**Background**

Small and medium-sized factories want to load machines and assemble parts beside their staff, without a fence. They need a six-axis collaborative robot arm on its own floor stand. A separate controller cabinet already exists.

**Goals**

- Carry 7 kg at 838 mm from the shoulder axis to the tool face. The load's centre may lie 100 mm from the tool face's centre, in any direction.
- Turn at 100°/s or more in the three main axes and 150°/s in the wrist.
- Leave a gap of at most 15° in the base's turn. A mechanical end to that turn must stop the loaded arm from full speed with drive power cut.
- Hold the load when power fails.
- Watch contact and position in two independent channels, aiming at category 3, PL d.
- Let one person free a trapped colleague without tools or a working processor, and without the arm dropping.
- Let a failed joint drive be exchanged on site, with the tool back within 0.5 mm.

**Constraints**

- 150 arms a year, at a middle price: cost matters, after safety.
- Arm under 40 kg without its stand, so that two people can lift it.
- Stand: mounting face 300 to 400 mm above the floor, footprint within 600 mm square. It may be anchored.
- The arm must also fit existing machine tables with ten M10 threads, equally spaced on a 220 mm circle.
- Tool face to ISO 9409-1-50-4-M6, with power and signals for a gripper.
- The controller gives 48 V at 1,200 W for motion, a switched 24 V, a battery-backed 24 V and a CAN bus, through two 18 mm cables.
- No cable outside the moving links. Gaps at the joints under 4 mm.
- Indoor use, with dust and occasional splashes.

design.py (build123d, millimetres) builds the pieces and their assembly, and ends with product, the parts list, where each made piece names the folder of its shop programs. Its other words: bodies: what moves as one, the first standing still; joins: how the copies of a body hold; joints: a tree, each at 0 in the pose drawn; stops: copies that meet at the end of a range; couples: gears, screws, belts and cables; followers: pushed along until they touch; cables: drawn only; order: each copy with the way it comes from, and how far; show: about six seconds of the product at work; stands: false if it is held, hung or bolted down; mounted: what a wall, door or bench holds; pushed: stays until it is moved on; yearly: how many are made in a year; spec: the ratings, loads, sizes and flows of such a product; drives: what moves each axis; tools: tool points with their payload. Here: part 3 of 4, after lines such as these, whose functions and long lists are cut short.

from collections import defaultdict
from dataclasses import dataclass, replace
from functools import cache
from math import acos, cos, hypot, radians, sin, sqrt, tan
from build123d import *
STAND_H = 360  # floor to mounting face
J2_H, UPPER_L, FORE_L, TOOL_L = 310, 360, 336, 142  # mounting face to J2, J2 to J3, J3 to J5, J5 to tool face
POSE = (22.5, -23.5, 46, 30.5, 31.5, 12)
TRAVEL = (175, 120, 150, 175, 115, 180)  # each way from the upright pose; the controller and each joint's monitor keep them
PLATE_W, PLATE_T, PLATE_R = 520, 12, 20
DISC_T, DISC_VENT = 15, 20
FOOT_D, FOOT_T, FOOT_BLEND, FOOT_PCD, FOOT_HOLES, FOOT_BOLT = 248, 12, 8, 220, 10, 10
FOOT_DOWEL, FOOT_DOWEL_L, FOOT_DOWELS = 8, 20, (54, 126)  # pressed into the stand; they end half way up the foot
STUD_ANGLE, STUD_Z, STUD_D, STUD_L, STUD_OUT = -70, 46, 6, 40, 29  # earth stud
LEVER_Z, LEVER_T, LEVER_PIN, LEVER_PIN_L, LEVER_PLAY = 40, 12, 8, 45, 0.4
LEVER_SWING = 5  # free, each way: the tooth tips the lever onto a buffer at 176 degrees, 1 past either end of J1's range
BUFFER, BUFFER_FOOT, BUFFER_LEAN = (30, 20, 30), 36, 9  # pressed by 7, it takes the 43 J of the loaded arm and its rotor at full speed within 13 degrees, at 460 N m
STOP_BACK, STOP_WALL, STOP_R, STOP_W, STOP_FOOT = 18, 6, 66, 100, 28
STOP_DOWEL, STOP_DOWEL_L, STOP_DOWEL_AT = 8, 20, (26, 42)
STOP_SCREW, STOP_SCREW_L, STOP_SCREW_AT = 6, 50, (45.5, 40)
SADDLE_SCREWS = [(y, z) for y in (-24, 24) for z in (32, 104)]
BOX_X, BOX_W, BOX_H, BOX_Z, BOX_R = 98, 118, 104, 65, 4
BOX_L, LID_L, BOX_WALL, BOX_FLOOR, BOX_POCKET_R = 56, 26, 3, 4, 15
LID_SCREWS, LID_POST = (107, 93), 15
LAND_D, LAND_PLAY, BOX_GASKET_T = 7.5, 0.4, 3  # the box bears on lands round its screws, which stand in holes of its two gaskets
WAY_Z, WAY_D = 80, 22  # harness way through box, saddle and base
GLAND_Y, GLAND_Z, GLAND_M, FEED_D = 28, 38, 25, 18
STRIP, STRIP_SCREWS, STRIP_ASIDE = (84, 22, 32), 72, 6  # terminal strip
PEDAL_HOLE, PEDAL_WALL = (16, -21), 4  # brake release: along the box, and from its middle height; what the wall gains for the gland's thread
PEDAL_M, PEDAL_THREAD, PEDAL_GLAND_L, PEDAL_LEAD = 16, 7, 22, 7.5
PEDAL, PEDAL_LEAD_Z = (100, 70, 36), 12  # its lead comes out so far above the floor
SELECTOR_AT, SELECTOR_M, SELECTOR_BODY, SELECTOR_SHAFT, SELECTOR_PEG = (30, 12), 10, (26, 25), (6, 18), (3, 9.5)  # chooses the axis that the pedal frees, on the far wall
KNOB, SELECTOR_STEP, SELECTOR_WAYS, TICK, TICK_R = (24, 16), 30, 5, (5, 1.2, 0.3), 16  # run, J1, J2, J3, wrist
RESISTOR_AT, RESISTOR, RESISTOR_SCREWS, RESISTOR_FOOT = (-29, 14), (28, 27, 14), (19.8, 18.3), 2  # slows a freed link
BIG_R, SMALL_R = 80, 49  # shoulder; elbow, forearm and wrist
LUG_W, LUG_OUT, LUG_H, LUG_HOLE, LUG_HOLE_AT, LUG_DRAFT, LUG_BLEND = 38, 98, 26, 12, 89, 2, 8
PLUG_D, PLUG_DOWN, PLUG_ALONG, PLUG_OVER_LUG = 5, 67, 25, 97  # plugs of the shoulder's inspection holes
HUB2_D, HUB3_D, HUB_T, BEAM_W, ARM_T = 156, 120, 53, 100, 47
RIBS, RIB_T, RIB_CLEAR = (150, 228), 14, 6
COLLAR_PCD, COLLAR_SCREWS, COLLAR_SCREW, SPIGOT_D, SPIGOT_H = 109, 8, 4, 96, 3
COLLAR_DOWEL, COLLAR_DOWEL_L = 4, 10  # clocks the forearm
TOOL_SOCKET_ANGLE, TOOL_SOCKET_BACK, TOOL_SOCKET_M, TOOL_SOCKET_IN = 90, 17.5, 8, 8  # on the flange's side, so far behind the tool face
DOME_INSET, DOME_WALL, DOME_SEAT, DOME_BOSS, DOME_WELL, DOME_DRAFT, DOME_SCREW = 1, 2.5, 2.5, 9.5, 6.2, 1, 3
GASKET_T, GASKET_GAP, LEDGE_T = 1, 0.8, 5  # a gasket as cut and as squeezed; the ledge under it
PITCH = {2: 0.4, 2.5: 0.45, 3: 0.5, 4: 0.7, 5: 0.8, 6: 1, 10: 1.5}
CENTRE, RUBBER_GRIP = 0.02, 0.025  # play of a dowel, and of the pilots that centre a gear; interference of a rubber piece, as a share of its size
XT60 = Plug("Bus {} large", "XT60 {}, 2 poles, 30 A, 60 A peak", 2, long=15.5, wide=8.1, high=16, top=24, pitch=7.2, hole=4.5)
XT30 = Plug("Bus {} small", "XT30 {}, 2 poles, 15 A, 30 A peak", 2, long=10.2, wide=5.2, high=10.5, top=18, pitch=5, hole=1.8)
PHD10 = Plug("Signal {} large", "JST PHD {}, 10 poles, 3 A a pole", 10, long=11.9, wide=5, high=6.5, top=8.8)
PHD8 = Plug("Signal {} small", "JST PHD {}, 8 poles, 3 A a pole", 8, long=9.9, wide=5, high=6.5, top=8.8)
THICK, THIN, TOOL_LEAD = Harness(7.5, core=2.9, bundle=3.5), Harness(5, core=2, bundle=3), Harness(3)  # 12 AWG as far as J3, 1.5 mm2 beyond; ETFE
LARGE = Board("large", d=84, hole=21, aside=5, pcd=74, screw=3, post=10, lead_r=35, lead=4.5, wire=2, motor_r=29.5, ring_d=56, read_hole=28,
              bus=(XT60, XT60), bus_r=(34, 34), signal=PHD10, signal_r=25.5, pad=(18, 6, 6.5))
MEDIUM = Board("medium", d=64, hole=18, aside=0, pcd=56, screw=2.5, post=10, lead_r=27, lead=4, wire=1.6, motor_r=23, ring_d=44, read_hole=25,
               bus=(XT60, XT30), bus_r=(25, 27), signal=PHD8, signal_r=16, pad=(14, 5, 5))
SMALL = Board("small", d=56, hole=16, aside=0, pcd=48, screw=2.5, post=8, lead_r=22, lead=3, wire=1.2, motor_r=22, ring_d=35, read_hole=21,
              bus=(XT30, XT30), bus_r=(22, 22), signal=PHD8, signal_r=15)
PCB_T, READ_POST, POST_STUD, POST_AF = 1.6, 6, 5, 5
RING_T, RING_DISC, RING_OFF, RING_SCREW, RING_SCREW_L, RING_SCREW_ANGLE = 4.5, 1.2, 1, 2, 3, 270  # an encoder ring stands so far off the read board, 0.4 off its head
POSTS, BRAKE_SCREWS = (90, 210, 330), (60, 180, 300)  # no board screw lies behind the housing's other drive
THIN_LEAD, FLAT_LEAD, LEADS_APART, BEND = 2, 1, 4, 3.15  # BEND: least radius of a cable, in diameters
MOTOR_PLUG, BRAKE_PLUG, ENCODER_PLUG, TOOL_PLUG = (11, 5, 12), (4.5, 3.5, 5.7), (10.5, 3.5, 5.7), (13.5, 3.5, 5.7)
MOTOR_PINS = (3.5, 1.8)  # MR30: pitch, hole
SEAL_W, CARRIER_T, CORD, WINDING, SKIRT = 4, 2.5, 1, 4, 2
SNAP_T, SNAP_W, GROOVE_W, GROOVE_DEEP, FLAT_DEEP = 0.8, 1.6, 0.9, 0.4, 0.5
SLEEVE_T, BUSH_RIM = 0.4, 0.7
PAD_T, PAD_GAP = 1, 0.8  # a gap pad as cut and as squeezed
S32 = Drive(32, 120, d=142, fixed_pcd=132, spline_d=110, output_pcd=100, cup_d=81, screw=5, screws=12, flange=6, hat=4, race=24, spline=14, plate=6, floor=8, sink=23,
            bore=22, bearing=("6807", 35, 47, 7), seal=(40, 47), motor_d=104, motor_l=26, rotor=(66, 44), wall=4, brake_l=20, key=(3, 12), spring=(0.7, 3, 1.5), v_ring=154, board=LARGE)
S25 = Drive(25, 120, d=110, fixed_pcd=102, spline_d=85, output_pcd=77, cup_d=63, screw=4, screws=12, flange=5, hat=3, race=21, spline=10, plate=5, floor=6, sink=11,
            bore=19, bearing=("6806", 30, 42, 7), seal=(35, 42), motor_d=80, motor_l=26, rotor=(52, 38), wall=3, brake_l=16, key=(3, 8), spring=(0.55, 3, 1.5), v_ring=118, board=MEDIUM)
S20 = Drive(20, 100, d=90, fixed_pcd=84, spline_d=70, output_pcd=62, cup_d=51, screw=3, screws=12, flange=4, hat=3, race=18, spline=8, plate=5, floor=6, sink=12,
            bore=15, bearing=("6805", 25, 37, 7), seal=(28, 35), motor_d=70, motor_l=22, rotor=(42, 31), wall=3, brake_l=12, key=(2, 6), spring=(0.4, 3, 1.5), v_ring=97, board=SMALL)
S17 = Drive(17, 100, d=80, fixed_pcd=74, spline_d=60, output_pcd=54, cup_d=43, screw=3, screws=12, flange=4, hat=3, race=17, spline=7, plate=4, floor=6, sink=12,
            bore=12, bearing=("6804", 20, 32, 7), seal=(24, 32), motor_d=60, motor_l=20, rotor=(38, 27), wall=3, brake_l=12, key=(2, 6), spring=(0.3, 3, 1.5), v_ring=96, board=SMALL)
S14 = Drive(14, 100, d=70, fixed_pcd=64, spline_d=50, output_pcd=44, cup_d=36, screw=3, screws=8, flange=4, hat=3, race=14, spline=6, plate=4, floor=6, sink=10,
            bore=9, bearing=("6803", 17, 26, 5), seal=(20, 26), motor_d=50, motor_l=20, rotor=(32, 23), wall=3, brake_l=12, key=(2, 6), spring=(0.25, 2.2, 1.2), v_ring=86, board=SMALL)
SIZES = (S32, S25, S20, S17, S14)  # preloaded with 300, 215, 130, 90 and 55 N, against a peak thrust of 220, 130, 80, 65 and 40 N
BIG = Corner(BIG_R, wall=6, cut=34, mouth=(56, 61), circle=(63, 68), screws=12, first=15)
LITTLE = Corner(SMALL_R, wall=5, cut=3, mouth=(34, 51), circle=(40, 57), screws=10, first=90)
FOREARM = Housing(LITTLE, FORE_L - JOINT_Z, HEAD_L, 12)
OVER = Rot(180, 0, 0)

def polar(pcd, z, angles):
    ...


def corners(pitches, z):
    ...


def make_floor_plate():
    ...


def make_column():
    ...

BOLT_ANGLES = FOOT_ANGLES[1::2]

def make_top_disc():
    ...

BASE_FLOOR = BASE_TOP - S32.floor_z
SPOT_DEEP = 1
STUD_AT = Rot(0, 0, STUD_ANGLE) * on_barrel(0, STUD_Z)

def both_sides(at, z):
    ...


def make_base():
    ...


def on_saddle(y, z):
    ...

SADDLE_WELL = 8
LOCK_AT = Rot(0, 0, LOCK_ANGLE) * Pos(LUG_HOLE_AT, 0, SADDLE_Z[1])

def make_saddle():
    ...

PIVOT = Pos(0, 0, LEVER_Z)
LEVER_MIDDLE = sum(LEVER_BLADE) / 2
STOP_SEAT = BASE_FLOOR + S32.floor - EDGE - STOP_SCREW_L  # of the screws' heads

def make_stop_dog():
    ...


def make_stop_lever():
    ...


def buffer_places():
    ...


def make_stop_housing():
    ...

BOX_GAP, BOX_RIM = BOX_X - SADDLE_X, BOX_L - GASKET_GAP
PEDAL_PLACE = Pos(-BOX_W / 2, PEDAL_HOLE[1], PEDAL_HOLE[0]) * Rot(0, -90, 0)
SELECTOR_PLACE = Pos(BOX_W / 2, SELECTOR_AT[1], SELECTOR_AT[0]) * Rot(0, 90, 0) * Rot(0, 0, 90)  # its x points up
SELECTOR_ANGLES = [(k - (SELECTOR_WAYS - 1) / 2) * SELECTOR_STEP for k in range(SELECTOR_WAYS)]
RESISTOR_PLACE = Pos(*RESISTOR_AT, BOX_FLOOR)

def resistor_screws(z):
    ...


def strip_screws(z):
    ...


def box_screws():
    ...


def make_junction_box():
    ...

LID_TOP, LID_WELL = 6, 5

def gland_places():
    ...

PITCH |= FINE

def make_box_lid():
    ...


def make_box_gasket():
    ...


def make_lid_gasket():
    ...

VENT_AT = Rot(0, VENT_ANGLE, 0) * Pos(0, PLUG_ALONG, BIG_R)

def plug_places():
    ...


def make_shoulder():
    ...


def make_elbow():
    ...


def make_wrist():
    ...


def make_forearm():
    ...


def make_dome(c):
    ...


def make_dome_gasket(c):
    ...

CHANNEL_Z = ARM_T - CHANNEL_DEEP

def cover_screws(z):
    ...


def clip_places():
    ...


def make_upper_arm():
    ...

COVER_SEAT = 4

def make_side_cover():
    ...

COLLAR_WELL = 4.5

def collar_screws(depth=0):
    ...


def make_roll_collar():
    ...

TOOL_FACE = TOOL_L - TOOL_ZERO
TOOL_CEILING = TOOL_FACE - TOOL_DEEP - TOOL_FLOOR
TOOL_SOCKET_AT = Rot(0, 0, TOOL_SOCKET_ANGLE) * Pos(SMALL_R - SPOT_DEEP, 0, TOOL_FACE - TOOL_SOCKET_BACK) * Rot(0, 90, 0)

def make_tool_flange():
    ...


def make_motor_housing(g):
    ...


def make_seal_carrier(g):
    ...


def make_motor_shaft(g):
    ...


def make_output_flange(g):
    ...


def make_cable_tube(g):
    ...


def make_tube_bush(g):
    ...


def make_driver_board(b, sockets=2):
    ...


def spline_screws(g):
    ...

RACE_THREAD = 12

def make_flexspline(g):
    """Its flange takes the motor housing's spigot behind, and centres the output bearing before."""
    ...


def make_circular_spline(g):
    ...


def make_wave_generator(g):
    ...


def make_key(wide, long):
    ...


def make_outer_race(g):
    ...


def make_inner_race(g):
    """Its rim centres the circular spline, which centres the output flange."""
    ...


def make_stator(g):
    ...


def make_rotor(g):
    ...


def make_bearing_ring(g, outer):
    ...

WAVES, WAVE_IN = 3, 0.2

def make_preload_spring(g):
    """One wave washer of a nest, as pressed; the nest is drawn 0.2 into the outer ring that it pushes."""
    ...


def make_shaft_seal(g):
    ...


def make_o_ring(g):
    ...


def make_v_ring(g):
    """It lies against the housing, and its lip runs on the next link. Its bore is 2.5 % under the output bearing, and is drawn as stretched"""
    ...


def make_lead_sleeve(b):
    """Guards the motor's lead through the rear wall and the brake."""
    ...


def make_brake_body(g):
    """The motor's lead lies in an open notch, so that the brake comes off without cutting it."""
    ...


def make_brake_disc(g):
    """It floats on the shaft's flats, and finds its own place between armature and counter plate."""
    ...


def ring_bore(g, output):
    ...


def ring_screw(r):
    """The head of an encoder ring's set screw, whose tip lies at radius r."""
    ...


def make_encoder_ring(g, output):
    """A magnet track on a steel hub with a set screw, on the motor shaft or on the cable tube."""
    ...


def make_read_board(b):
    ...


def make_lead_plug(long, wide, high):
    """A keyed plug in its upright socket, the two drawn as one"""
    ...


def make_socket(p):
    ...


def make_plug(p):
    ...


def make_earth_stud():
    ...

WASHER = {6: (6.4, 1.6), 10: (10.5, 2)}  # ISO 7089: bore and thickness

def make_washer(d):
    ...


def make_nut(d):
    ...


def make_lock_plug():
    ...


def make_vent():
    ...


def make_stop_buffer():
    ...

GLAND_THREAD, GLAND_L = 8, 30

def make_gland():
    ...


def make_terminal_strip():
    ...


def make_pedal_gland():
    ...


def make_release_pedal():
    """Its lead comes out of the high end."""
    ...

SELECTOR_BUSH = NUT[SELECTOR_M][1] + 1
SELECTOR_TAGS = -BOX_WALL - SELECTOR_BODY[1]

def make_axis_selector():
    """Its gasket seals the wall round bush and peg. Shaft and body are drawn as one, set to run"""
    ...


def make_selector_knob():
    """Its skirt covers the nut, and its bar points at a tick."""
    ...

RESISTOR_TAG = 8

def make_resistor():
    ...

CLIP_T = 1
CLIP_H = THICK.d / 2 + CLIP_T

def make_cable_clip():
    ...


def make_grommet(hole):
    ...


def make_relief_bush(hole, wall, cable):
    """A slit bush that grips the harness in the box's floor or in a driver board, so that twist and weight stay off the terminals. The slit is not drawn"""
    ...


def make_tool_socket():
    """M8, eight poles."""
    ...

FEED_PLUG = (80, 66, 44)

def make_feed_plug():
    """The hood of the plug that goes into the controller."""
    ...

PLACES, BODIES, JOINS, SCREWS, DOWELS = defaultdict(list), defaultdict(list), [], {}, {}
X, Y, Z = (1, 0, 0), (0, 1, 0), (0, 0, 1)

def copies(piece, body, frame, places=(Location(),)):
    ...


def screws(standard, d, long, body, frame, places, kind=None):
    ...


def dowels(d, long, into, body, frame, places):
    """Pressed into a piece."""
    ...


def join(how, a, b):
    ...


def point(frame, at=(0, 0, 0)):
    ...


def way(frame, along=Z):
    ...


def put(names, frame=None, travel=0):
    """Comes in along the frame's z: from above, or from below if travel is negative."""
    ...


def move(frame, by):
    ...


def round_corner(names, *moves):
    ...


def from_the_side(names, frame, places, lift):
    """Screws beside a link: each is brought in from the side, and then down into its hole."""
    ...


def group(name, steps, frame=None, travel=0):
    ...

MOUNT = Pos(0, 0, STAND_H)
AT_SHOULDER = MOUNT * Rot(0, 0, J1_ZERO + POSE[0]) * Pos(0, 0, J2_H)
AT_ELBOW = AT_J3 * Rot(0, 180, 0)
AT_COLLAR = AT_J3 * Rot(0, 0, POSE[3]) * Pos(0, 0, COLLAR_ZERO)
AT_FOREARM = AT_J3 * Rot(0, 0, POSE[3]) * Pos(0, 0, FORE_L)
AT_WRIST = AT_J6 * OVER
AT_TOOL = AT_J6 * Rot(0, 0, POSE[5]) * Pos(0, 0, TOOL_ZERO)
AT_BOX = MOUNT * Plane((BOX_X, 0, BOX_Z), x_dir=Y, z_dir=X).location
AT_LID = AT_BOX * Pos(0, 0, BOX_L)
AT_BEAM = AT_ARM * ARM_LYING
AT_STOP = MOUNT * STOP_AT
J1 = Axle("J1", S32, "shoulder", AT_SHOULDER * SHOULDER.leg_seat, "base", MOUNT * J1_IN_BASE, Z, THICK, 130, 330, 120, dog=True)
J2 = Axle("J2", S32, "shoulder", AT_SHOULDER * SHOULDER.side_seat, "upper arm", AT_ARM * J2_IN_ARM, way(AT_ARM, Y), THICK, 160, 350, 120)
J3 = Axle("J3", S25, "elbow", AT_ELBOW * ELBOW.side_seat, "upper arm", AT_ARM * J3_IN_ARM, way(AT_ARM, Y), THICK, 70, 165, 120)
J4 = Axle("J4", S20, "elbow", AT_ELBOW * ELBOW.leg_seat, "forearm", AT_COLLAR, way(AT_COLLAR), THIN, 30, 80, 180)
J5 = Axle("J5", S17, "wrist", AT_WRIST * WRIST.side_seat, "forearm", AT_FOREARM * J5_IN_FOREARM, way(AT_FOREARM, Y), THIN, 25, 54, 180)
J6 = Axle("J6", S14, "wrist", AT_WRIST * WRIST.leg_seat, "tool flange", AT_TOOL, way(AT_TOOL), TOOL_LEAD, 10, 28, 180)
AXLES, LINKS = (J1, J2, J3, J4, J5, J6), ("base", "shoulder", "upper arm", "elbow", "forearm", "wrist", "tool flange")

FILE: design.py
def close_corner(size, c, body, frame, *axles):
    """The dome's screws take 0.15 N m, and have a nylon patch that locks and seals their threads"""
    seat = frame * c.seat.location
    return [*(step for axle in axles for step in axle.plug_in(seat)),
            put(copies(f"Dome gasket {size}", body, seat, [Pos(0, 0, (GASKET_GAP - GASKET_T) / 2)]), seat, 30), put(copies(f"Dome {size}", body, seat, [Pos(0, 0, GASKET_GAP)]), seat, 60),
            put(screws("ISO4762", DOME_SCREW, 8, body, seat, [Pos(x, y, GASKET_GAP + DOME_SEAT) for x, y in c.spots]), seat, 60)]


def fit_stand():
    plate, column = copies("Floor plate", "base", Location()), copies("Column", "base", Pos(0, 0, PLATE_T))
    disc = copies("Top disc", "base", Pos(0, 0, STAND_H - DISC_T))
    join("weld", plate + disc, column)  # MIG fillets all round, which are not drawn
    pins = dowels(FOOT_DOWEL, FOOT_DOWEL_L, disc, "base", MOUNT, polar(FOOT_PCD, FOOT_T / 2 - FOOT_DOWEL_L, FOOT_DOWELS))
    return [put(plate), put(column, MOUNT, 50), put(disc, MOUNT, 50), put(pins, MOUNT, 50)]


def fit_stop():
    """It goes up into the base once J1 is screwed on, and its finger passes through the floor."""
    housing, buffers = copies("Stop housing", "base", AT_STOP), copies("Stop buffer", "base", AT_STOP, buffer_places())
    lever = copies("Stop lever", "stop lever", AT_STOP * PIVOT, [Rot(LEVER_SWING, 0, 0) * Pos(0, LEVER_T / 2, 0) * Rot(90, 0, 0)])
    along_pin = AT_STOP * PIVOT * Rot(0, 90, 0)
    pin = dowels(LEVER_PIN, LEVER_PIN_L, housing, "base", along_pin, [Pos(0, 0, (STOP_BACK + STOP_R - LEVER_PIN_L) / 2)])
    pins = dowels(STOP_DOWEL, STOP_DOWEL_L, housing, "base", AT_STOP, both_sides(STOP_DOWEL_AT, BASE_FLOOR + S32.floor - 1 - STOP_DOWEL_L))
    join("glue", buffers, housing)
    return [*group("stop", [put(housing), put(buffers, along_pin, 50), put(lever, MOUNT, 100), put(pin, along_pin, 60), put(pins, MOUNT, 30)], MOUNT, -140),
            put(screws("ISO4762", STOP_SCREW, STOP_SCREW_L, "base", AT_STOP, [at * OVER for at in both_sides(STOP_SCREW_AT, STOP_SEAT)]), MOUNT, -140)]


def fit_shoulder():
    plugs = [put(screws("ISO4026", PLUG_D, 5, "shoulder", AT_SHOULDER * at, [Pos(0, 0, -0.3)], "Screw plug"), AT_SHOULDER * at, 20) for at in plug_places()]
    steps = [put(copies("Shoulder", "shoulder", AT_SHOULDER)), *J1.install, *J2.install, *plugs, put(copies("Vent", "shoulder", AT_SHOULDER * VENT_AT), AT_SHOULDER * VENT_AT, 20),
             put(copies("Base", "base", MOUNT), MOUNT, -80), J1.fasten, *fit_stop()]
    washers, bolts = (polar(FOOT_PCD, FOOT_T + z, BOLT_ANGLES) for z in (0, WASHER[FOOT_BOLT][1]))
    return [*group("shoulder", steps, MOUNT, 50), *from_the_side(copies(f"Washer M{FOOT_BOLT}", "base", MOUNT, washers), MOUNT, washers, 5),
            *from_the_side(screws("ISO4762", FOOT_BOLT, 25, "base", MOUNT, bolts), MOUNT, bolts, 30)]


FEED_PLUG_AT = Pos(580, -GLAND_Y / 2, 0)
PEDAL_AT = Pos(BOX_X + PEDAL_HOLE[0], -460, 0)  # beside the stand; the rest of its 3 m of lead is not drawn


def fit_box():
    """The saddle is bedded on the base's barrel in sealant, which is not drawn"""
    stud, saddle = MOUNT * STUD_AT, copies("Saddle", "base", MOUNT)
    plug, dial = copies("Lock plug", "base", MOUNT * LOCK_AT), AT_BOX * SELECTOR_PLACE
    selector, knob = copies("Axis selector", "base", dial), copies("Selector knob", "base", dial, [Rot(0, 0, SELECTOR_ANGLES[0])])
    box, gland = copies("Junction box", "base", AT_BOX), copies("Pedal gland", "base", AT_BOX * PEDAL_PLACE)
    bush = copies("Relief bush", "base", AT_BOX, [Pos(0, WAY_Z - BOX_Z, BOX_FLOOR)])
    join("press", bush, box), join("press", plug, saddle), join("press", knob, selector)
    on = lambda names, travel=70: put(names, AT_BOX, travel)
    return [put(copies("Earth stud", "base", stud, [Pos(0, 0, STUD_OUT)]), stud, 30), put(copies(f"Washer M{STUD_D}", "base", stud, [Pos(0, 0, -SPOT_DEEP)]), stud, 40),
            put(copies("Nut", "base", stud, [Pos(0, 0, WASHER[STUD_D][1] - SPOT_DEEP)]), stud, 40),
            on(saddle), put(plug, MOUNT, 20),
            on(screws("ISO4762", 5, 20, "base", MOUNT, [on_saddle(y, z) * Pos(0, 0, -SADDLE_WELL) for y, z in SADDLE_SCREWS])),
            on(copies("Box gasket", "base", AT_BOX, [Pos(0, 0, -(BOX_GAP + BOX_GASKET_T) / 2)])), on(box),
            on(screws("ISO4762", 4, 12, "base", AT_BOX, box_screws())), on(bush),
            on(copies("Terminal strip", "base", AT_BOX, [Pos(STRIP_ASIDE, GLAND_Z - BOX_Z, BOX_FLOOR)])), on(screws("ISO4762", 3, 8, "base", AT_BOX, strip_screws(BOX_FLOOR + 4))),
            on(copies("Braking resistor", "base", AT_BOX * RESISTOR_PLACE)), on(screws("ISO4762", 3, 6, "base", AT_BOX * RESISTOR_PLACE, resistor_screws(RESISTOR_FOOT))),
            round_corner(selector, move(dial, (0, 0, -SELECTOR_SHAFT[1] - 2 * BOX_WALL)), move(AT_BOX, (0, 0, 70))), put(copies("Selector nut", "base", dial), dial, 30), put(knob, dial, 30),
            put(gland, AT_BOX * PEDAL_PLACE, 30), on(copies("Lid gasket", "base", AT_LID, [Pos(0, 0, -(GASKET_GAP + GASKET_T) / 2)])), on(copies("Box lid", "base", AT_LID)),
            on(screws("ISO4762", 4, 30, "base", AT_LID, corners(LID_SCREWS, LID_L - LID_WELL))),
            on(copies("Gland", "base", AT_LID, gland_places())), put(copies("Controller plug", "base", FEED_PLUG_AT), MOUNT, 60),
            put(copies("Release pedal", "base", PEDAL_AT), MOUNT, 60)]


def fit_arm():
    arm = [put(copies("Upper arm", "upper arm", AT_BEAM), AT_BEAM, 80), J2.fasten]
    collar = copies("Roll collar", "forearm", AT_COLLAR)
    pin = dowels(COLLAR_DOWEL, COLLAR_DOWEL_L, collar, "forearm", AT_COLLAR, polar(COLLAR_PCD, S20.floor_z - COLLAR_DOWEL_L / 2, [0]))
    elbow = [put(copies("Elbow", "elbow", AT_ELBOW)), *J3.install, *J4.install, *group("collar", [put(collar), put(pin, AT_COLLAR, 20)], AT_COLLAR, 60), J4.fasten,
             put(copies("Forearm", "forearm", AT_FOREARM), AT_COLLAR, 40),
             *from_the_side(screws("ISO4762", COLLAR_SCREW, 12, "forearm", AT_COLLAR, collar_screws(COLLAR_WELL)), AT_COLLAR, collar_screws(), 20)]
    tool, socket = copies("Tool flange", "tool flange", AT_TOOL), copies("Tool socket", "tool flange", AT_TOOL, [TOOL_SOCKET_AT])
    wrist = [put(copies("Wrist", "wrist", AT_WRIST)), *J5.install, *J6.install, *group("tool flange", [put(tool), put(socket, AT_TOOL * TOOL_SOCKET_AT, 30)], AT_TOOL, 60), J6.fasten]
    return [*arm, *group("elbow", elbow, AT_BEAM, -80), J3.fasten, *group("wrist", wrist, J5.output, -80), J5.fasten]


def fit_covers():
    on = lambda names: put(names, AT_BEAM, 40)
    return [on(copies("Cable clip", "upper arm", AT_BEAM, clip_places())), on(screws("ISO7380", 4, 8, "upper arm", AT_BEAM, [at * Pos(0, 0, 2 * CLIP_T) for at in clip_places()])),
            on(copies("Side cover", "upper arm", AT_BEAM, [Pos(0, 0, ARM_T)])), on(screws("ISO4762", 3, 10, "upper arm", AT_BEAM, cover_screws(ARM_T + COVER_SEAT))),
            *close_corner("large", BIG, "shoulder", AT_SHOULDER, J1, J2), *close_corner("small", LITTLE, "elbow", AT_ELBOW, J4, J3),
            *close_corner("small", LITTLE, "forearm", AT_FOREARM), *close_corner("small", LITTLE, "wrist", AT_WRIST, J6, J5)]


# The base's foot, the side cover and the seam between collar and forearm are bedded in sealant, which is not drawn.
# Screws in metal go in with thread locker. Each length of harness is threaded through as its link goes on, with its signal contacts crimped on, and then gets its plugs
ORDER = [*fit_stand(), *fit_shoulder(), *fit_box(), *fit_arm(), *fit_covers()]


# ---------------------------------------------------------------- cables
def node(body, frame, at, along):
    return [body, point(frame, at), way(frame, along)]


def backward(nodes):
    return [[body, at, [-v for v in along]] for body, at, along in reversed(nodes)]


def cable(d, colour, run):
    return {"d": d, "finish": f"{colour} rubber", "through": run}


def core_ends(axle, k, harness):
    """Thickness, colour and place of the signal bundle and the two power cores, where they leave the plugs of a board's inlet (0) or outlet (1)."""
    ends = [axle.fixed * place * pin * Pos(0, 0, plug.top) for plug, place in axle.ports[k] for pin in plug.pins]
    return list(zip((harness.bundle, harness.core, harness.core), ("grey", "red", "black"), ends))


def arch(body, start, end, d):
    """A loop up from one place and down to another; the z of both points up. Where they stand too close for the bend, it first swings away from the second."""
    x, y, z = (start.inverse() * end).position
    span = hypot(x, y)
    r = max(BEND * d, span / 2)
    swing = acos(span / (2 * r))
    rise = 2 * r * sin(swing)
    top = max(rise, z)
    plane = start * Plane((0, 0, 0), x_dir=(x, y, 0), z_dir=Z).location
    bow = [node(body, plane, (span - r + r * cos(a), 0, top + r * sin(a)), (sin(a), 0, -cos(a))) for a in ((radians(180) + swing) * n / 4 for n in range(4, -1, -1))]
    lead_in = [node(body, plane, (0, 0, top - rise), Z)] * (rise > 1)
    return [node(body, plane, (0, 0, 0), Z)] * (top - rise > 1) + lead_in + bow + [node(body, plane, (span, 0, z), (0, 0, -1))] * (top - z > 1)


def bush_top(axle):
    return axle.fixed * axle.eye * Pos(0, 0, 1.5)


def through_axle(axle):
    """From the bush in the driver board, where the sleeve ends, through the cable tube."""
    eye = lambda z: node(axle.housing, bush_top(axle), (0, 0, z), (0, 0, -1))
    return [eye(0), eye(-PCB_T - 4.5), node(axle.link, axle.output, (0, 0, axle.g.spline_z - 12), Z)]

def tails(axle, k):
    """Out of the sleeve, each core loops over to its plug."""
    h, top = axle.harness, bush_top(axle)
    x, y, _ = (top.inverse() * axle.fixed * axle.ports[k][1][1]).position
    toward = top * Plane((0, 0, 0), x_dir=(x, y, 0), z_dir=Z).location
    starts = [Pos(0, (h.bundle - h.d) / 2), *(Pos(s * h.core / 2, h.bundle / 2) for s in (-1, 1))]
    return [cable(d, colour, arch(axle.housing, toward * start, end, d)) for start, (d, colour, end) in zip(starts, core_ends(axle, k, h))]


def to_tool_socket():
    """Out of J6's tube through the notch in its flange, along the slot, and down to the socket."""
    tool = lambda r, z, along: node("tool flange", AT_TOOL * Rot(0, 0, TOOL_SOCKET_ANGLE), (r, 0, z), along)
    d, level = TOOL_LEAD.d, TOOL_FACE - TOOL_SOCKET_BACK
    r, top, wall, out = BEND * d, TOOL_CEILING - d / 2 - 0.2, (d - S14.bore) / 2 + 0.2, S14.boss_d / 2 + d / 2
    swing = acos(1 - (top - level) / (2 * r))
    return [tool(wall, top - r, Z), tool(wall + r, top, X), tool(out, top, X), tool(out + r * sin(swing), (top + level) / 2, (cos(swing), 0, -sin(swing))),
            tool(out + 2 * r * sin(swing), level, X), tool(SMALL_R - SPOT_DEEP - TOOL_SOCKET_IN, level, X)]


def across(frame, harness, leg, side):
    """Each core goes up from the board in a housing's leg, and round a bend into the board in its side. leg, side: an axis and its inlet or outlet."""
    body, runs = leg[0].housing, []
    starts, (bundle, *power) = core_ends(*leg, harness), core_ends(*side, harness)
    for (d, colour, start), (_, _, end) in zip(starts, (bundle, *reversed(power))):
        r, at = BEND * d, (frame.inverse() * end).position
        runs.append(cable(d, colour, [node(body, start, (0, 0, 0), Z), node(body, frame, at - (0, r, r), Z), node(body, frame, at, Y)]))
    return runs


def harness():
    base = lambda at, along: node("base", MOUNT, at, along)
    beam = lambda at, along: node("upper arm", AT_BEAM, at, along)
    fore = lambda at, along: node("forearm", AT_FOREARM, at, along)
    r, up, level = BEND * THICK.d, GLAND_Z + STRIP[1] / 2, CHANNEL_Z + CLIP_H
    strip_x, apex, wide = BOX_X + BOX_FLOOR + 1.5 + r, CHANNEL_Z + 14, 4.5
    box_to_j1 = [base((strip_x, 0, up), Z), base((strip_x, 0, WAY_Z - r), Z), base((strip_x - r, 0, WAY_Z), (-1, 0, 0)), base((28, 0, WAY_Z), (-1, 0, 0)), base((0, 0, WAY_Z + 28), Z),
                 *backward(through_axle(J1))]
    j2_to_j3 = [*through_axle(J2), beam((0, -wide, apex - r), Z), beam((0, r - wide, apex), Y), *(beam((0, y + s, level), Y) for y in RIBS for s in (-5, 5)),
                beam((0, UPPER_L + wide - r, apex), Y), beam((0, UPPER_L + wide, apex - r), (0, 0, -1)), *backward(through_axle(J3))]
    j4_to_j5 = [*through_axle(J4), fore((0, 0, 10 - FOREARM.leg), Z), fore((0, -12, -100), Z), fore((0, 0, -26), Z), fore((0, 26, 0), Y), *backward(through_axle(J5))]
    to_tool = backward(arch("wrist", bush_top(J6), J6.fixed * J6.tool_plug * Pos(0, 0, TOOL_PLUG[2]), TOOL_LEAD.d)) + through_axle(J6)[1:] + to_tool_socket()
    sleeved = ((THICK, box_to_j1), (THICK, j2_to_j3), (THIN, j4_to_j5), (TOOL_LEAD, to_tool))
    return [*(cable(h.d, "dark grey", run) for h, run in sleeved), *(tail for axle, k in zip(AXLES, (0, 1, 0, 1, 0)) for tail in tails(axle, k)),
            *across(AT_SHOULDER, THICK, (J1, 1), (J2, 0)), *across(AT_ELBOW, THIN, (J4, 0), (J3, 1)), *across(AT_WRIST, THIN, (J6, 0), (J5, 1))]


def leads(axle):
    """Each rises through a notch in the driver board, and loops over into its plug. The brake's and the encoder's are flat."""
    g, b = axle.g, axle.g.board

    def lead(d, colour, rises, start, socket, plug):
        loop = arch(axle.housing, axle.fixed * axle.on_top(rises), axle.fixed * axle.on_top(socket) * Pos(0, 0, plug[2]), d)
        return cable(d, colour, [node(axle.housing, axle.fixed * rises, (0, 0, start), (0, 0, -1)), *loop])
    wires = zip(polar(1.2 * b.wire, 0, (90, 210, 330)), (-1, 0, 1))
    return [*(lead(b.wire, "orange", b.motor_lead * place, -g.motor_l, b.motor_socket * Pos(0, k * MOTOR_PINS[0]), MOTOR_PLUG) for place, k in wires),
            lead(FLAT_LEAD, "blue", b.brake_lead, g.brake_z, b.brake_socket, BRAKE_PLUG), lead(FLAT_LEAD, "grey", b.encoder_lead, g.read_z, b.encoder_socket, ENCODER_PLUG)]


def feeds():
    """Supply and bus from the controller's plug; the pedal's lead, the selector's two bundles and the resistor's two leads, all to the terminal strip."""
    base = lambda at, along: node("base", MOUNT, at, along)
    strip_top, mouth, floor = BOX_X + BOX_FLOOR + STRIP[2], BOX_X + BOX_L + LID_L + GLAND_L, FEED_PLUG[2] / 2 - STAND_H
    thick = [[base((strip_top, y + STRIP_ASIDE * (y < 0), GLAND_Z), X), base((mouth - GLAND_L - GLAND_THREAD, y, GLAND_Z), X), base((mouth, y, GLAND_Z), X), base((296 + out, hang, -14 - out), (0.5, 0, -0.85)), base((368 + out, hang, -200 - out), (0.4, 0, -0.9)),
              base((500 + out, hang, floor), X), base((FEED_PLUG_AT.position.X - FEED_PLUG[0] / 2, hang, floor), X)] for y, hang, out in ((-GLAND_Y, -GLAND_Y, 0), (GLAND_Y, 0, 24))]
    beside, behind, low_z = PEDAL_AT.position.X, PEDAL_AT.position.Y + PEDAL[0] / 2, PEDAL_LEAD_Z - STAND_H
    pedal = [*(node("base", AT_BOX * PEDAL_PLACE, (0, 0, z), Z) for z in (STRIP[0] / 2 - 10 - STRIP_ASIDE - BOX_W / 2, -PEDAL_THREAD, PEDAL_GLAND_L)),
             base((beside, -167, -8), (0, -0.5, -0.85)), base((beside, -239, -194), (0, -0.4, -0.9)), base((beside, behind + 40, low_z), (0, -1, 0)), base((beside, behind, low_z), (0, -1, 0))]
    box, down, edge = lambda at, along: node("base", AT_BOX, at, along), (0, -1, 0), GLAND_Z - BOX_Z + STRIP[1] / 2
    tags, r = BOX_W / 2 + SELECTOR_TAGS, BEND * THIN.bundle
    selector = [[box((tags, SELECTOR_AT[1], z), (-1, 0, 0)), box((tags - r, SELECTOR_AT[1] - r, z), down), box((tags - r, edge, z), down)] for z in (SELECTOR_AT[0] - 4, SELECTOR_AT[0] + 3)]
    (x, y), tag = RESISTOR_AT, BOX_FLOOR + RESISTOR[2] / 2 + 1
    low, high = (y + s * (RESISTOR[1] / 2 + RESISTOR_TAG - 2) for s in (-1, 1))
    resistor = [[box((x, low, tag), Z), box((x + 5, edge, tag + 14), down)], [box((x, high, tag), Z), box((x, high - 18, tag + 18), down), box((x + 5, edge, tag + 18), down)]]
    return [*(cable(FEED_D, "black", run) for run in thick), *(cable(THIN_LEAD, "blue", run) for run in resistor), cable(PEDAL_LEAD, "black", pedal), *(cable(THIN.bundle, "blue", run) for run in selector)]


# ---------------------------------------------------------------- what each piece is
SILVER, BLUE, CREAM = "#cfcbc0 paint", "#0b45a8 paint", "#efe9d8 paint"
WROUGHT, CAST = "aluminium 6061-T6", "aluminium A356"  # the castings are heat treated to T6 before they are machined
TOUGH = "alloy steel 42CrMo4"  # quenched and tempered as sold
# by size: rated N m of motor and brake; grams of flexspline, circular spline, wave generator, outer and inner ring, stator, rotor, brake
RATINGS = {32: (2, 2.5), 25: (1, 1.2), 20: (0.5, 0.6), 17: (0.4, 0.5), 14: (0.2, 0.3)}
GRAMS = {32: (230, 430, 420, 860, 760, 680, 230, 480), 25: (115, 180, 180, 460, 400, 340, 120, 230), 20: (65, 100, 90, 240, 240, 220, 60, 150),
         17: (50, 65, 55, 200, 170, 150, 45, 140), 14: (40, 40, 30, 170, 110, 105, 30, 130)}


def thread(d, places, depth, male=False):
    return [{"male": male, "d": d, "pitch": PITCH[d], "from": point(at), "to": point(at, (0, 0, -depth))} for at in places]


def made(name, material, finish, **more):
    return {name: {"folder": name.lower().replace(" ", "_"), "material": material, "finish": finish, **more}}


def bought(name, what, finish="steel", material="steel", grams=None, **more):
    return {name: {"bought": what, "finish": finish, "material": material, **({"grams": grams} if grams else {}), **more}}


def drive_pieces(g):
    n, b, (torque, holding), (flex, spline, generator, outer, inner, stator, rotor, brake) = g.size, g.board, RATINGS[g.size], GRAMS[g.size]
    code, journal, outside, width = g.bearing
    gear, race = f"strain wave reducer set, hat type, size {n}, {g.ratio}:1", f"crossed roller bearing for a size {n} hat gear, {g.d} x {g.race}, sealed, with centring seats and mounting holes"
    motor, stop = f"frameless motor {g.motor_d} x {g.motor_l}, 48 V, {torque} N m", f"spring-applied brake {b.d} x {g.brake_l}, 24 V 6 W, {holding} N m, with a centring spigot and a sliding disc"
    ball = f"ball bearing {code}-2RS, sealed on both sides, {journal} x {outside} x {width}"
    encoder = lambda output: {"what": f"magnetic encoder ring {b.ring_d} x {g.tube_d if output else g.tail}, on a hub with a set screw", "finish": "blackened steel",
                              "threads": thread(RING_SCREW, [ring_screw(ring_bore(g, output) / 2)], RING_SCREW_L)}
    return {**made(f"Motor housing {n}", WROUGHT, "aluminium"), **made(f"Seal carrier {n}", WROUGHT, "aluminium"), **made(f"Output flange {n}", "aluminium 7075-T6", "aluminium"),
            **made(f"Motor shaft {n}", "stainless steel 420", "stainless steel"), **made(f"Tube bush {n}", "acetal (POM)", "white plastic"),
            **made(f"Cable tube {n}", WROUGHT, "aluminium"),
            **bought(f"Flexspline {n}", gear, grams=flex), **bought(f"Circular spline {n}", gear, "blackened steel", grams=spline), **bought(f"Wave generator {n}", gear, grams=generator),
            **bought(f"Output bearing {n} outer", race, grams=outer),
            **bought(f"Output bearing {n} inner", race, grams=inner, threads=thread(g.screw, polar(g.output_pcd, g.spline_z, spline_screws(g)), RACE_THREAD)),
            **bought(f"Stator {n}", motor, "copper", grams=stator), **bought(f"Rotor {n}", motor, "blackened steel", grams=rotor),
            **bought(f"Bearing {code} inner", ball), **bought(f"Bearing {code} outer", ball),
            **bought(f"Preload spring {n}", f"wave washer for ball bearing {code}, {WAVES} waves, {g.spring[0]} thick, {g.spring[1]} wide, {g.spring_h + g.spring[2]:g} high", "blackened steel", "spring steel", flexible=True),
            **bought(f"Snap ring {journal}", f"snap ring for a shaft of {journal}, {SNAP_T} x {SNAP_W}", "blackened steel", "spring steel", flexible=True),
            **bought(f"Shaft seal {n}", f"shaft seal {g.seal[0]} x {g.seal[1]} x {SEAL_W}", "black rubber", "rubber NBR"),
            **bought(f"O ring {n}", f"ORING {g.carrier_d}x{CORD}", "black rubber", "rubber NBR"), **bought(f"V ring {n}", f"V-ring seal {(1 - RUBBER_GRIP) * g.d:.1f} x {g.v_ring} for a shaft of {g.d}, low section, cut to size by a seal maker", "black rubber", "rubber NBR"),
            **bought(f"Brake body {n}", stop, "zinc steel", grams=brake, threads=thread(b.screw, [at * OVER for at in polar(b.pcd, g.brake_z, POSTS)], POST_STUD + 2)),
            **bought(f"Brake disc {n}", stop, "brass"),
            **bought(f"Motor encoder ring {n}", **encoder(False)), **bought(f"Output encoder ring {n}", **encoder(True)),
            **bought("Key {}x{}".format(*g.key), "parallel key DIN 6885 A {0} x {0} x {1}".format(*g.key))}


def board_pieces(b):
    posts = {}
    for long in (READ_POST, b.post):
        posts |= bought(f"Post M{b.screw}x{long}", f"hexagon spacer M{b.screw} x {long}, male and female", "brass", "brass",
                        threads=thread(b.screw, [Pos()], POST_STUD, male=True) + thread(b.screw, [Pos(0, 0, long)], long - 1.5))
    sink = made(f"Heat bracket {b.name}", WROUGHT, "aluminium") | bought(f"Gap pad {b.name}", f"thermal gap pad {b.pad[0]} x {b.pad[1]} x {PAD_T}, insulating, 3 W/mK, adhesive on one side", "grey rubber", "silicone") if b.pad else {}
    return {**made(f"Driver board {b.name}", "FR4", "green plastic"), **posts, **sink,
            **bought(f"Encoder read board {b.name}", f"absolute encoder read board {b.d}, two heads, 3.3 V, each with its own SSI", "green plastic", "FR4"),
            **bought(f"Lead sleeve {b.name}", f"insulating sleeve {b.lead} x {SLEEVE_T}", "white rubber", "silicone")}


def plug_pieces(p):
    return {name: piece for part in ("socket", "plug") for name, piece in bought(p.name.format(part), p.what.format(part), "yellow plastic" if p.pitch else "white plastic", "PA6").items()}


PIECES = {
    **made("Floor plate", "mild steel S235", CREAM), **made("Column", "mild steel S235", CREAM), **made("Top disc", "mild steel S235", CREAM),
    **made("Base", CAST, SILVER, threads=thread(STUD_D, [STUD_AT * Pos(0, 0, -SPOT_DEEP)], 7)), **made("Shoulder", CAST, SILVER), **made("Elbow", CAST, SILVER), **made("Forearm", CAST, SILVER), **made("Wrist", CAST, SILVER),
    **made("Upper arm", WROUGHT, SILVER), **made("Roll collar", WROUGHT, SILVER), **made("Saddle", WROUGHT, SILVER),
    **made("Stop lever", TOUGH, "blackened steel"), **made("Stop dog", TOUGH, "blackened steel"), **made("Stop housing", WROUGHT, "aluminium"),
    **bought("Stop buffer", "polyurethane buffer block {} x {} x {}, 90 Shore A".format(*BUFFER), "orange rubber", "TPU"),
    **bought("Lock plug", f"soft pull plug for a hole of {LUG_HOLE}", "#3c3c3a rubber", "rubber EPDM"),
    **bought("Vent", f"membrane vent M{PLUG_D} with its seal", "stainless steel", "stainless steel", threads=thread(PLUG_D, [Pos()], BIG.wall, male=True)),
    **made("Tool flange", WROUGHT, "polished aluminium"),
    **made("Side cover", WROUGHT, BLUE), **made("Dome large", "ABS", "#0b45a8 plastic"), **made("Dome small", "ABS", "#0b45a8 plastic"),
    **made("Dome gasket large", "silicone", "white rubber"), **made("Dome gasket small", "silicone", "white rubber"), **made("Box gasket", "foam", "black rubber"),
    **made("Lid gasket", "silicone", "grey rubber"), **made("Junction box", WROUGHT, "#e4e2de paint"), **made("Box lid", WROUGHT, "#e4e2de paint"),
    **{name: piece for g in SIZES for name, piece in drive_pieces(g).items()}, **board_pieces(LARGE), **board_pieces(MEDIUM), **board_pieces(SMALL),
    **plug_pieces(XT60), **plug_pieces(XT30), **plug_pieces(PHD10), **plug_pieces(PHD8),
    **made("Driver board tool", "FR4", "green plastic"), **bought("Tool plug", "JST ZH plug and socket, 8 poles, 1 A", "white plastic", "PA6"),
    **bought("Motor plug", "MR30 plug and socket, 3 poles, 15 A, 30 A peak", "yellow plastic", "PA6"),
    **bought("Brake plug", "JST ZH plug and socket, 2 poles, 1 A", "white plastic", "PA6"), **bought("Encoder plug", "JST ZH plug and socket, 6 poles", "white plastic", "PA6"),
    **{name: piece for g in SIZES[:-1] for name, piece in bought(f"Grommet {g.bore}", f"push-in grommet for a hole of {g.bore}", "black rubber", "rubber EPDM").items()},
    **bought("Tool socket", "M8 panel socket, 8 poles, 30 V 1.5 A, with potted leads, front mounting M8 x 0.5", "chrome", "brass", threads=thread(TOOL_SOCKET_M, [Pos()], TOOL_SOCKET_IN, male=True)),
    **bought("Cable clip", f"P-clip for cable {THICK.d}", "black plastic", "PA6"),
    **bought("Relief bush", f"strain relief grommet for a hole of {WAY_D} and cable {THICK.d}", "black rubber", "rubber EPDM"),
    **{name: piece for hole, d in ((axle.g.board.hole, axle.harness.d) for axle in AXLES)
       for name, piece in bought(f"Harness bush {hole}x{d}", f"strain relief grommet for a hole of {hole} and cable {d}", "black rubber", "rubber EPDM").items()},
    **bought("Gland", "cable gland M25 x 1.5, for 13 to 18", "chrome", "brass", threads=thread(GLAND_M, [Pos()], GLAND_THREAD, male=True)),
    **bought("Terminal strip", "terminal strip, two levels, 16 ways, 32 A", "grey plastic", "PA6", 110),
    **bought("Release pedal", "foot switch, 2 poles, momentary, splash-proof, 24 V 6 A, with 3 m of lead 4 x 1.5 mm2", "black plastic", "PA6", 400),
    **bought("Pedal gland", "cable gland M16 x 1.5, for 5 to 10", "chrome", "brass", threads=thread(PEDAL_M, [Pos()], PEDAL_THREAD, male=True)),
    **bought("Axis selector", f"rotary switch, 3 poles, {SELECTOR_WAYS} positions, break before make, sealed, 24 V 6 A", "black plastic", "PA6", 40,
             threads=[{**thread(SELECTOR_M, [Pos(0, 0, SELECTOR_BUSH)], SELECTOR_BUSH + BOX_WALL, male=True)[0], "pitch": 0.75}]),
    **bought("Selector knob", f"push-on pointer knob {KNOB[0]} for a flatted shaft of {SELECTOR_SHAFT[0]}", "black plastic", "PA6"), "Selector nut": {"bought": f"ISO4035 M{SELECTOR_M}x0.75"},
    **bought("Braking resistor", "wirewound resistor 0.5 ohm 25 W, in an aluminium case", "brass", "aluminium", 14),
    **bought("Controller plug", "heavy-duty plug with hood, 48 V 35 A and bus", "black paint", "aluminium", 350),
    **{name: {"bought": standard} for name, standard in DOWELS.items()}, "Earth stud": {"bought": f"ROD M{STUD_D}x{STUD_L}"}, "Nut": {"bought": f"ISO4032 M{STUD_D}"},
    **{f"Washer M{d}": {"bought": f"ISO7089 M{d}"} for d in WASHER}, **{name: {"bought": standard, "finish": "zinc steel"} for name, standard in SCREWS.items()},
}


def hinges():
    for axle, on, moves, pose, travel in zip(AXLES, LINKS, LINKS[1:], POSE, TRAVEL):
        hinge = {"type": "hinge", "at": point(axle.fixed * Pos(0, 0, axle.g.race_z + axle.g.race / 2)), "axis": axle.axis}
        yield {"name": axle.name, "on": on, "moves": moves, "range": [-travel - pose, travel - pose], **hinge}
        yield {"name": axle.rotor, "on": axle.housing, "moves": axle.rotor, **hinge}
    yield {"name": "stop lever", "type": "hinge", "on": "base", "moves": "stop lever", "at": point(AT_STOP * PIVOT, (LEVER_MIDDLE, 0, 0)), "axis": way(AT_STOP, X), "range": [-2 * LEVER_SWING, 0], "holds_by": "load"}


def gearing(axle, moves):
    """The flexspline stands still in the housing, so the motor makes one turn more than the gear's ratio."""
    sign, mate = (1, axle.spline) if axle.link == moves else (-1, axle.flexspline)
    return {"follows": axle.rotor, "drive": axle.name, "ratio": sign * (axle.g.ratio + 1), "between": axle.generator + mate, "unit": True}


if __name__ == "__main__":
    assembly = Compound(children=[
        *[at * make_floor_plate() for at in PLACES["Floor plate"]],  # Floor plate
        *[at * make_column() for at in PLACES["Column"]],  # Column
        *[at * make_top_disc() for at in PLACES["Top disc"]],  # Top disc
        *[at * make_shoulder() for at in PLACES["Shoulder"]],  # Shoulder
        *[at * make_base() for at in PLACES["Base"]],  # Base
        *[at * make_washer(10) for at in PLACES["Washer M10"]],  # Washer M10
        *[at * make_saddle() for at in PLACES["Saddle"]],  # Saddle
        *[at * make_lock_plug() for at in PLACES["Lock plug"]],  # Lock plug
        *[at * make_vent() for at in PLACES["Vent"]],  # Vent
        *[at * make_stop_lever() for at in PLACES["Stop lever"]],  # Stop lever
        *[at * make_stop_dog() for at in PLACES["Stop dog"]],  # Stop dog
        *[at * make_stop_housing() for at in PLACES["Stop housing"]],  # Stop housing
        *[at * make_stop_buffer() for at in PLACES["Stop buffer"]],  # Stop buffer
        *[at * make_junction_box() for at in PLACES["Junction box"]],  # Junction box
        *[at * make_pedal_gland() for at in PLACES["Pedal gland"]],  # Pedal gland
        *[at * make_release_pedal() for at in PLACES["Release pedal"]],  # Release pedal
        *[at * make_axis_selector() for at in PLACES["Axis selector"]],  # Axis selector
        *[at * make_nut(SELECTOR_M) for at in PLACES["Selector nut"]],  # Selector nut
        *[at * make_selector_knob() for at in PLACES["Selector knob"]],  # Selector knob
        *[at * make_resistor() for at in PLACES["Braking resistor"]],  # Braking resistor
        *[at * make_relief_bush(WAY_D, BOX_FLOOR, THICK.d) for at in PLACES["Relief bush"]],  # Relief bush
        *[at * make_earth_stud() for at in PLACES["Earth stud"]],  # Earth stud
        *[at * make_washer(6) for at in PLACES["Washer M6"]],  # Washer M6
        *[at * make_nut(STUD_D) for at in PLACES["Nut"]],  # Nut
        *[at * make_box_gasket() for at in PLACES["Box gasket"]],  # Box gasket
        *[at * make_terminal_strip() for at in PLACES["Terminal strip"]],  # Terminal strip
        *[at * make_lid_gasket() for at in PLACES["Lid gasket"]],  # Lid gasket
        *[at * make_box_lid() for at in PLACES["Box lid"]],  # Box lid
        *[at * make_gland() for at in PLACES["Gland"]],  # Gland
        *[at * make_feed_plug() for at in PLACES["Controller plug"]],  # Controller plug
        *[at * make_upper_arm() for at in PLACES["Upper arm"]],  # Upper arm
        *[at * make_elbow() for at in PLACES["Elbow"]],  # Elbow
        *[at * make_roll_collar() for at in PLACES["Roll collar"]],  # Roll collar
        *[at * make_forearm() for at in PLACES["Forearm"]],  # Forearm
        *[at * make_tool_flange() for at in PLACES["Tool flange"]],  # Tool flange
        *[at * make_tool_socket() for at in PLACES["Tool socket"]],  # Tool socket
        *[at * make_wrist() for at in PLACES["Wrist"]],  # Wrist
        *[at * make_cable_clip() for at in PLACES["Cable clip"]],  # Cable clip
        *[at * make_side_cover() for at in PLACES["Side cover"]],  # Side cover
        *[at * make_dome_gasket(BIG) for at in PLACES["Dome gasket large"]],  # Dome gasket large
        *[at * make_dome(BIG) for at in PLACES["Dome large"]],  # Dome large
        *[at * make_dome_gasket(LITTLE) for at in PLACES["Dome gasket small"]],  # Dome gasket small
        *[at * make_dome(LITTLE) for at in PLACES["Dome small"]],  # Dome small
        *[at * make_motor_housing(S32) for at in PLACES["Motor housing 32"]],  # Motor housing 32
        *[at * make_stator(S32) for at in PLACES["Stator 32"]],  # Stator 32
        *[at * make_motor_shaft(S32) for at in PLACES["Motor shaft 32"]],  # Motor shaft 32
        *[at * make_rotor(S32) for at in PLACES["Rotor 32"]],  # Rotor 32
        *[at * make_bearing_ring(S32, outer=False) for at in PLACES["Bearing 6807 inner"]],  # Bearing 6807 inner
        *[at * make_bearing_ring(S32, outer=True) for at in PLACES["Bearing 6807 outer"]],  # Bearing 6807 outer
        *[at * make_seal_carrier(S32) for at in PLACES["Seal carrier 32"]],  # Seal carrier 32
        *[at * make_shaft_seal(S32) for at in PLACES["Shaft seal 32"]],  # Shaft seal 32
        *[at * make_key(3, 12) for at in PLACES["Key 3x12"]],  # Key 3x12
        *[at * make_lead_sleeve(LARGE) for at in PLACES["Lead sleeve large"]],  # Lead sleeve large
        *[at * make_preload_spring(S32) for at in PLACES["Preload spring 32"]],  # Preload spring 32
        *[at * make_o_ring(S32) for at in PLACES["O ring 32"]],  # O ring 32
        *[at * make_flexspline(S32) for at in PLACES["Flexspline 32"]],  # Flexspline 32
        *[at * make_circular_spline(S32) for at in PLACES["Circular spline 32"]],  # Circular spline 32
        *[at * make_wave_generator(S32) for at in PLACES["Wave generator 32"]],  # Wave generator 32
        *[at * make_outer_race(S32) for at in PLACES["Output bearing 32 outer"]],  # Output bearing 32 outer
        *[at * make_inner_race(S32) for at in PLACES["Output bearing 32 inner"]],  # Output bearing 32 inner
        *[at * make_output_flange(S32) for at in PLACES["Output flange 32"]],  # Output flange 32
        *[at * make_cable_tube(S32) for at in PLACES["Cable tube 32"]],  # Cable tube 32
        *[at * make_grommet(S32.bore) for at in PLACES["Grommet 22"]],  # Grommet 22
        *[at * make_brake_body(S32) for at in PLACES["Brake body 32"]],  # Brake body 32
        *[at * make_brake_disc(S32) for at in PLACES["Brake disc 32"]],  # Brake disc 32
        *[at * make_encoder_ring(S32, output=False) for at in PLACES["Motor encoder ring 32"]],  # Motor encoder ring 32
        *[at * make_encoder_ring(S32, output=True) for at in PLACES["Output encoder ring 32"]],  # Output encoder ring 32
        *[at * make_driver_board(LARGE) for at in PLACES["Driver board large"]],  # Driver board large
        *[at * make_socket(XT60) for at in PLACES["Bus socket large"]],  # Bus socket large
        *[at * make_socket(PHD10) for at in PLACES["Signal socket large"]],  # Signal socket large
        *[at * make_lead_plug(*MOTOR_PLUG) for at in PLACES["Motor plug"]],  # Motor plug
        *[at * make_lead_plug(*BRAKE_PLUG) for at in PLACES["Brake plug"]],  # Brake plug
        *[at * make_lead_plug(*ENCODER_PLUG) for at in PLACES["Encoder plug"]],  # Encoder plug
        *[at * make_plug(XT60) for at in PLACES["Bus plug large"]],  # Bus plug large
        *[at * make_plug(PHD10) for at in PLACES["Signal plug large"]],  # Signal plug large
        *[at * make_read_board(LARGE) for at in PLACES["Encoder read board large"]],  # Encoder read board large
        *[at * make_tube_bush(S32) for at in PLACES["Tube bush 32"]],  # Tube bush 32
        *[at * make_v_ring(S32) for at in PLACES["V ring 32"]],  # V ring 32
        *[at * make_motor_housing(S25) for at in PLACES["Motor housing 25"]],  # Motor housing 25
        *[at * make_stator(S25) for at in PLACES["Stator 25"]],  # Stator 25
        *[at * make_motor_shaft(S25) for at in PLACES["Motor shaft 25"]],  # Motor shaft 25
        *[at * make_rotor(S25) for at in PLACES["Rotor 25"]],  # Rotor 25
        *[at * make_bearing_ring(S25, outer=False) for at in PLACES["Bearing 6806 inner"]],  # Bearing 6806 inner
        *[at * make_bearing_ring(S25, outer=True) for at in PLACES["Bearing 6806 outer"]],  # Bearing 6806 outer
        *[at * make_seal_carrier(S25) for at in PLACES["Seal carrier 25"]],  # Seal carrier 25
        *[at * make_shaft_seal(S25) for at in PLACES["Shaft seal 25"]],  # Shaft seal 25
        *[at * make_key(3, 8) for at in PLACES["Key 3x8"]],  # Key 3x8
        *[at * make_lead_sleeve(MEDIUM) for at in PLACES["Lead sleeve medium"]],  # Lead sleeve medium
        *[at * make_preload_spring(S25) for at in PLACES["Preload spring 25"]],  # Preload spring 25
        *[at * make_o_ring(S25) for at in PLACES["O ring 25"]],  # O ring 25
        *[at * make_flexspline(S25) for at in PLACES["Flexspline 25"]],  # Flexspline 25
        *[at * make_circular_spline(S25) for at in PLACES["Circular spline 25"]],  # Circular spline 25
        *[at * make_wave_generator(S25) for at in PLACES["Wave generator 25"]],  # Wave generator 25
        *[at * make_outer_race(S25) for at in PLACES["Output bearing 25 outer"]],  # Output bearing 25 outer
        *[at * make_inner_race(S25) for at in PLACES["Output bearing 25 inner"]],  # Output bearing 25 inner
        *[at * make_output_flange(S25) for at in PLACES["Output flange 25"]],  # Output flange 25
        *[at * make_cable_tube(S25) for at in PLACES["Cable tube 25"]],  # Cable tube 25
        *[at * make_grommet(S25.bore) for at in PLACES["Grommet 19"]],  # Grommet 19
        *[at * make_brake_body(S25) for at in PLACES["Brake body 25"]],  # Brake body 25
        *[at * make_brake_disc(S25) for at in PLACES["Brake disc 25"]],  # Brake disc 25
        *[at * make_encoder_ring(S25, output=False) for at in PLACES["Motor encoder ring 25"]],  # Motor encoder ring 25
        *[at * make_encoder_ring(S25, output=True) for at in PLACES["Output encoder ring 25"]],  # Output encoder ring 25
        *[at * make_driver_board(MEDIUM) for at in PLACES["Driver board medium"]],  # Driver board medium
        *[at * make_read_board(MEDIUM) for at in PLACES["Encoder read board medium"]],  # Encoder read board medium
        *[at * make_tube_bush(S25) for at in PLACES["Tube bush 25"]],  # Tube bush 25
        *[at * make_v_ring(S25) for at in PLACES["V ring 25"]],  # V ring 25
        *[at * make_motor_housing(S20) for at in PLACES["Motor housing 20"]],  # Motor housing 20
        *[at * make_stator(S20) for at in PLACES["Stator 20"]],  # Stator 20
        *[at * make_motor_shaft(S20) for at in PLACES["Motor shaft 20"]],  # Motor shaft 20
        *[at * make_rotor(S20) for at in PLACES["Rotor 20"]],  # Rotor 20
        *[at * make_bearing_ring(S20, outer=False) for at in PLACES["Bearing 6805 inner"]],  # Bearing 6805 inner
        *[at * make_bearing_ring(S20, outer=True) for at in PLACES["Bearing 6805 outer"]],  # Bearing 6805 outer
        *[at * make_seal_carrier(S20) for at in PLACES["Seal carrier 20"]],  # Seal carrier 20
        *[at * make_shaft_seal(S20) for at in PLACES["Shaft seal 20"]],  # Shaft seal 20
        *[at * make_key(2, 6) for at in PLACES["Key 2x6"]],  # Key 2x6
        *[at * make_lead_sleeve(SMALL) for at in PLACES["Lead sleeve small"]],  # Lead sleeve small
        *[at * make_preload_spring(S20) for at in PLACES["Preload spring 20"]],  # Preload spring 20
        *[at * make_o_ring(S20) for at in PLACES["O ring 20"]],  # O ring 20
        *[at * make_flexspline(S20) for at in PLACES["Flexspline 20"]],  # Flexspline 20
        *[at * make_circular_spline(S20) for at in PLACES["Circular spline 20"]],  # Circular spline 20
        *[at * make_wave_generator(S20) for at in PLACES["Wave generator 20"]],  # Wave generator 20
        *[at * make_outer_race(S20) for at in PLACES["Output bearing 20 outer"]],  # Output bearing 20 outer
        *[at * make_inner_race(S20) for at in PLACES["Output bearing 20 inner"]],  # Output bearing 20 inner
        *[at * make_output_flange(S20) for at in PLACES["Output flange 20"]],  # Output flange 20
        *[at * make_cable_tube(S20) for at in PLACES["Cable tube 20"]],  # Cable tube 20
        *[at * make_grommet(S20.bore) for at in PLACES["Grommet 15"]],  # Grommet 15
        *[at * make_brake_body(S20) for at in PLACES["Brake body 20"]],  # Brake body 20
        *[at * make_brake_disc(S20) for at in PLACES["Brake disc 20"]],  # Brake disc 20
        *[at * make_encoder_ring(S20, output=False) for at in PLACES["Motor encoder ring 20"]],  # Motor encoder ring 20
        *[at * make_encoder_ring(S20, output=True) for at in PLACES["Output encoder ring 20"]],  # Output encoder ring 20
        *[at * make_driver_board(SMALL) for at in PLACES["Driver board small"]],  # Driver board small
        *[at * make_socket(XT30) for at in PLACES["Bus socket small"]],  # Bus socket small
        *[at * make_socket(PHD8) for at in PLACES["Signal socket small"]],  # Signal socket small
        *[at * make_plug(XT30) for at in PLACES["Bus plug small"]],  # Bus plug small
        *[at * make_plug(PHD8) for at in PLACES["Signal plug small"]],  # Signal plug small
        *[at * make_read_board(SMALL) for at in PLACES["Encoder read board small"]],  # Encoder read board small
        *[at * make_tube_bush(S20) for at in PLACES["Tube bush 20"]],  # Tube bush 20
        *[at * make_v_ring(S20) for at in PLACES["V ring 20"]],  # V ring 20
        *[at * make_motor_housing(S17) for at in PLACES["Motor housing 17"]],  # Motor housing 17
        *[at * make_stator(S17) for at in PLACES["Stator 17"]],  # Stator 17
        *[at * make_motor_shaft(S17) for at in PLACES["Motor shaft 17"]],  # Motor shaft 17
        *[at * make_rotor(S17) for at in PLACES["Rotor 17"]],  # Rotor 17
        *[at * make_bearing_ring(S17, outer=False) for at in PLACES["Bearing 6804 inner"]],  # Bearing 6804 inner
        *[at * make_bearing_ring(S17, outer=True) for at in PLACES["Bearing 6804 outer"]],  # Bearing 6804 outer
        *[at * make_seal_carrier(S17) for at in PLACES["Seal carrier 17"]],  # Seal carrier 17
        *[at * make_shaft_seal(S17) for at in PLACES["Shaft seal 17"]],  # Shaft seal 17
        *[at * make_preload_spring(S17) for at in PLACES["Preload spring 17"]],  # Preload spring 17
        *[at * make_o_ring(S17) for at in PLACES["O ring 17"]],  # O ring 17
        *[at * make_flexspline(S17) for at in PLACES["Flexspline 17"]],  # Flexspline 17
        *[at * make_circular_spline(S17) for at in PLACES["Circular spline 17"]],  # Circular spline 17
        *[at * make_wave_generator(S17) for at in PLACES["Wave generator 17"]],  # Wave generator 17
        *[at * make_outer_race(S17) for at in PLACES["Output bearing 17 outer"]],  # Output bearing 17 outer
        *[at * make_inner_race(S17) for at in PLACES["Output bearing 17 inner"]],  # Output bearing 17 inner
        *[at * make_output_flange(S17) for at in PLACES["Output flange 17"]],  # Output flange 17
        *[at * make_cable_tube(S17) for at in PLACES["Cable tube 17"]],  # Cable tube 17
        *[at * make_grommet(S17.bore) for at in PLACES["Grommet 12"]],  # Grommet 12

        *[at * make_brake_body(S17) for at in PLACES["Brake body 17"]],  # Brake body 17
        *[at * make_brake_disc(S17) for at in PLACES["Brake disc 17"]],  # Brake disc 17
        *[at * make_encoder_ring(S17, output=False) for at in PLACES["Motor encoder ring 17"]],  # Motor encoder ring 17
        *[at * make_encoder_ring(S17, output=True) for at in PLACES["Output encoder ring 17"]],  # Output encoder ring 17
        *[at * make_tube_bush(S17) for at in PLACES["Tube bush 17"]],  # Tube bush 17
        *[at * make_v_ring(S17) for at in PLACES["V ring 17"]],  # V ring 17
        *[at * make_motor_housing(S14) for at in PLACES["Motor housing 14"]],  # Motor housing 14
        *[at * make_stator(S14) for at in PLACES["Stator 14"]],  # Stator 14
        *[at * make_motor_shaft(S14) for at in PLACES["Motor shaft 14"]],  # Motor shaft 14
        *[at * make_rotor(S14) for at in PLACES["Rotor 14"]],  # Rotor 14
        *[at * make_bearing_ring(S14, outer=False) for at in PLACES["Bearing 6803 inner"]],  # Bearing 6803 inner
        *[at * make_bearing_ring(S14, outer=True) for at in PLACES["Bearing 6803 outer"]],  # Bearing 6803 outer
        *[at * make_seal_carrier(S14) for at in PLACES["Seal carrier 14"]],  # Seal carrier 14
        *[at * make_shaft_seal(S14) for at in PLACES["Shaft seal 14"]],  # Shaft seal 14
        *[at * make_preload_spring(S14) for at in PLACES["Preload spring 14"]],  # Preload spring 14
        *[at * make_o_ring(S14) for at in PLACES["O ring 14"]],  # O ring 14
        *[at * make_flexspline(S14) for at in PLACES["Flexspline 14"]],  # Flexspline 14
        *[at * make_circular_spline(S14) for at in PLACES["Circular spline 14"]],  # Circular spline 14
        *[at * make_wave_generator(S14) for at in PLACES["Wave generator 14"]],  # Wave generator 14
        *[at * make_outer_race(S14) for at in PLACES["Output bearing 14 outer"]],  # Output bearing 14 outer
        *[at * make_inner_race(S14) for at in PLACES["Output bearing 14 inner"]],  # Output bearing 14 inner
        *[at * make_output_flange(S14) for at in PLACES["Output flange 14"]],  # Output flange 14
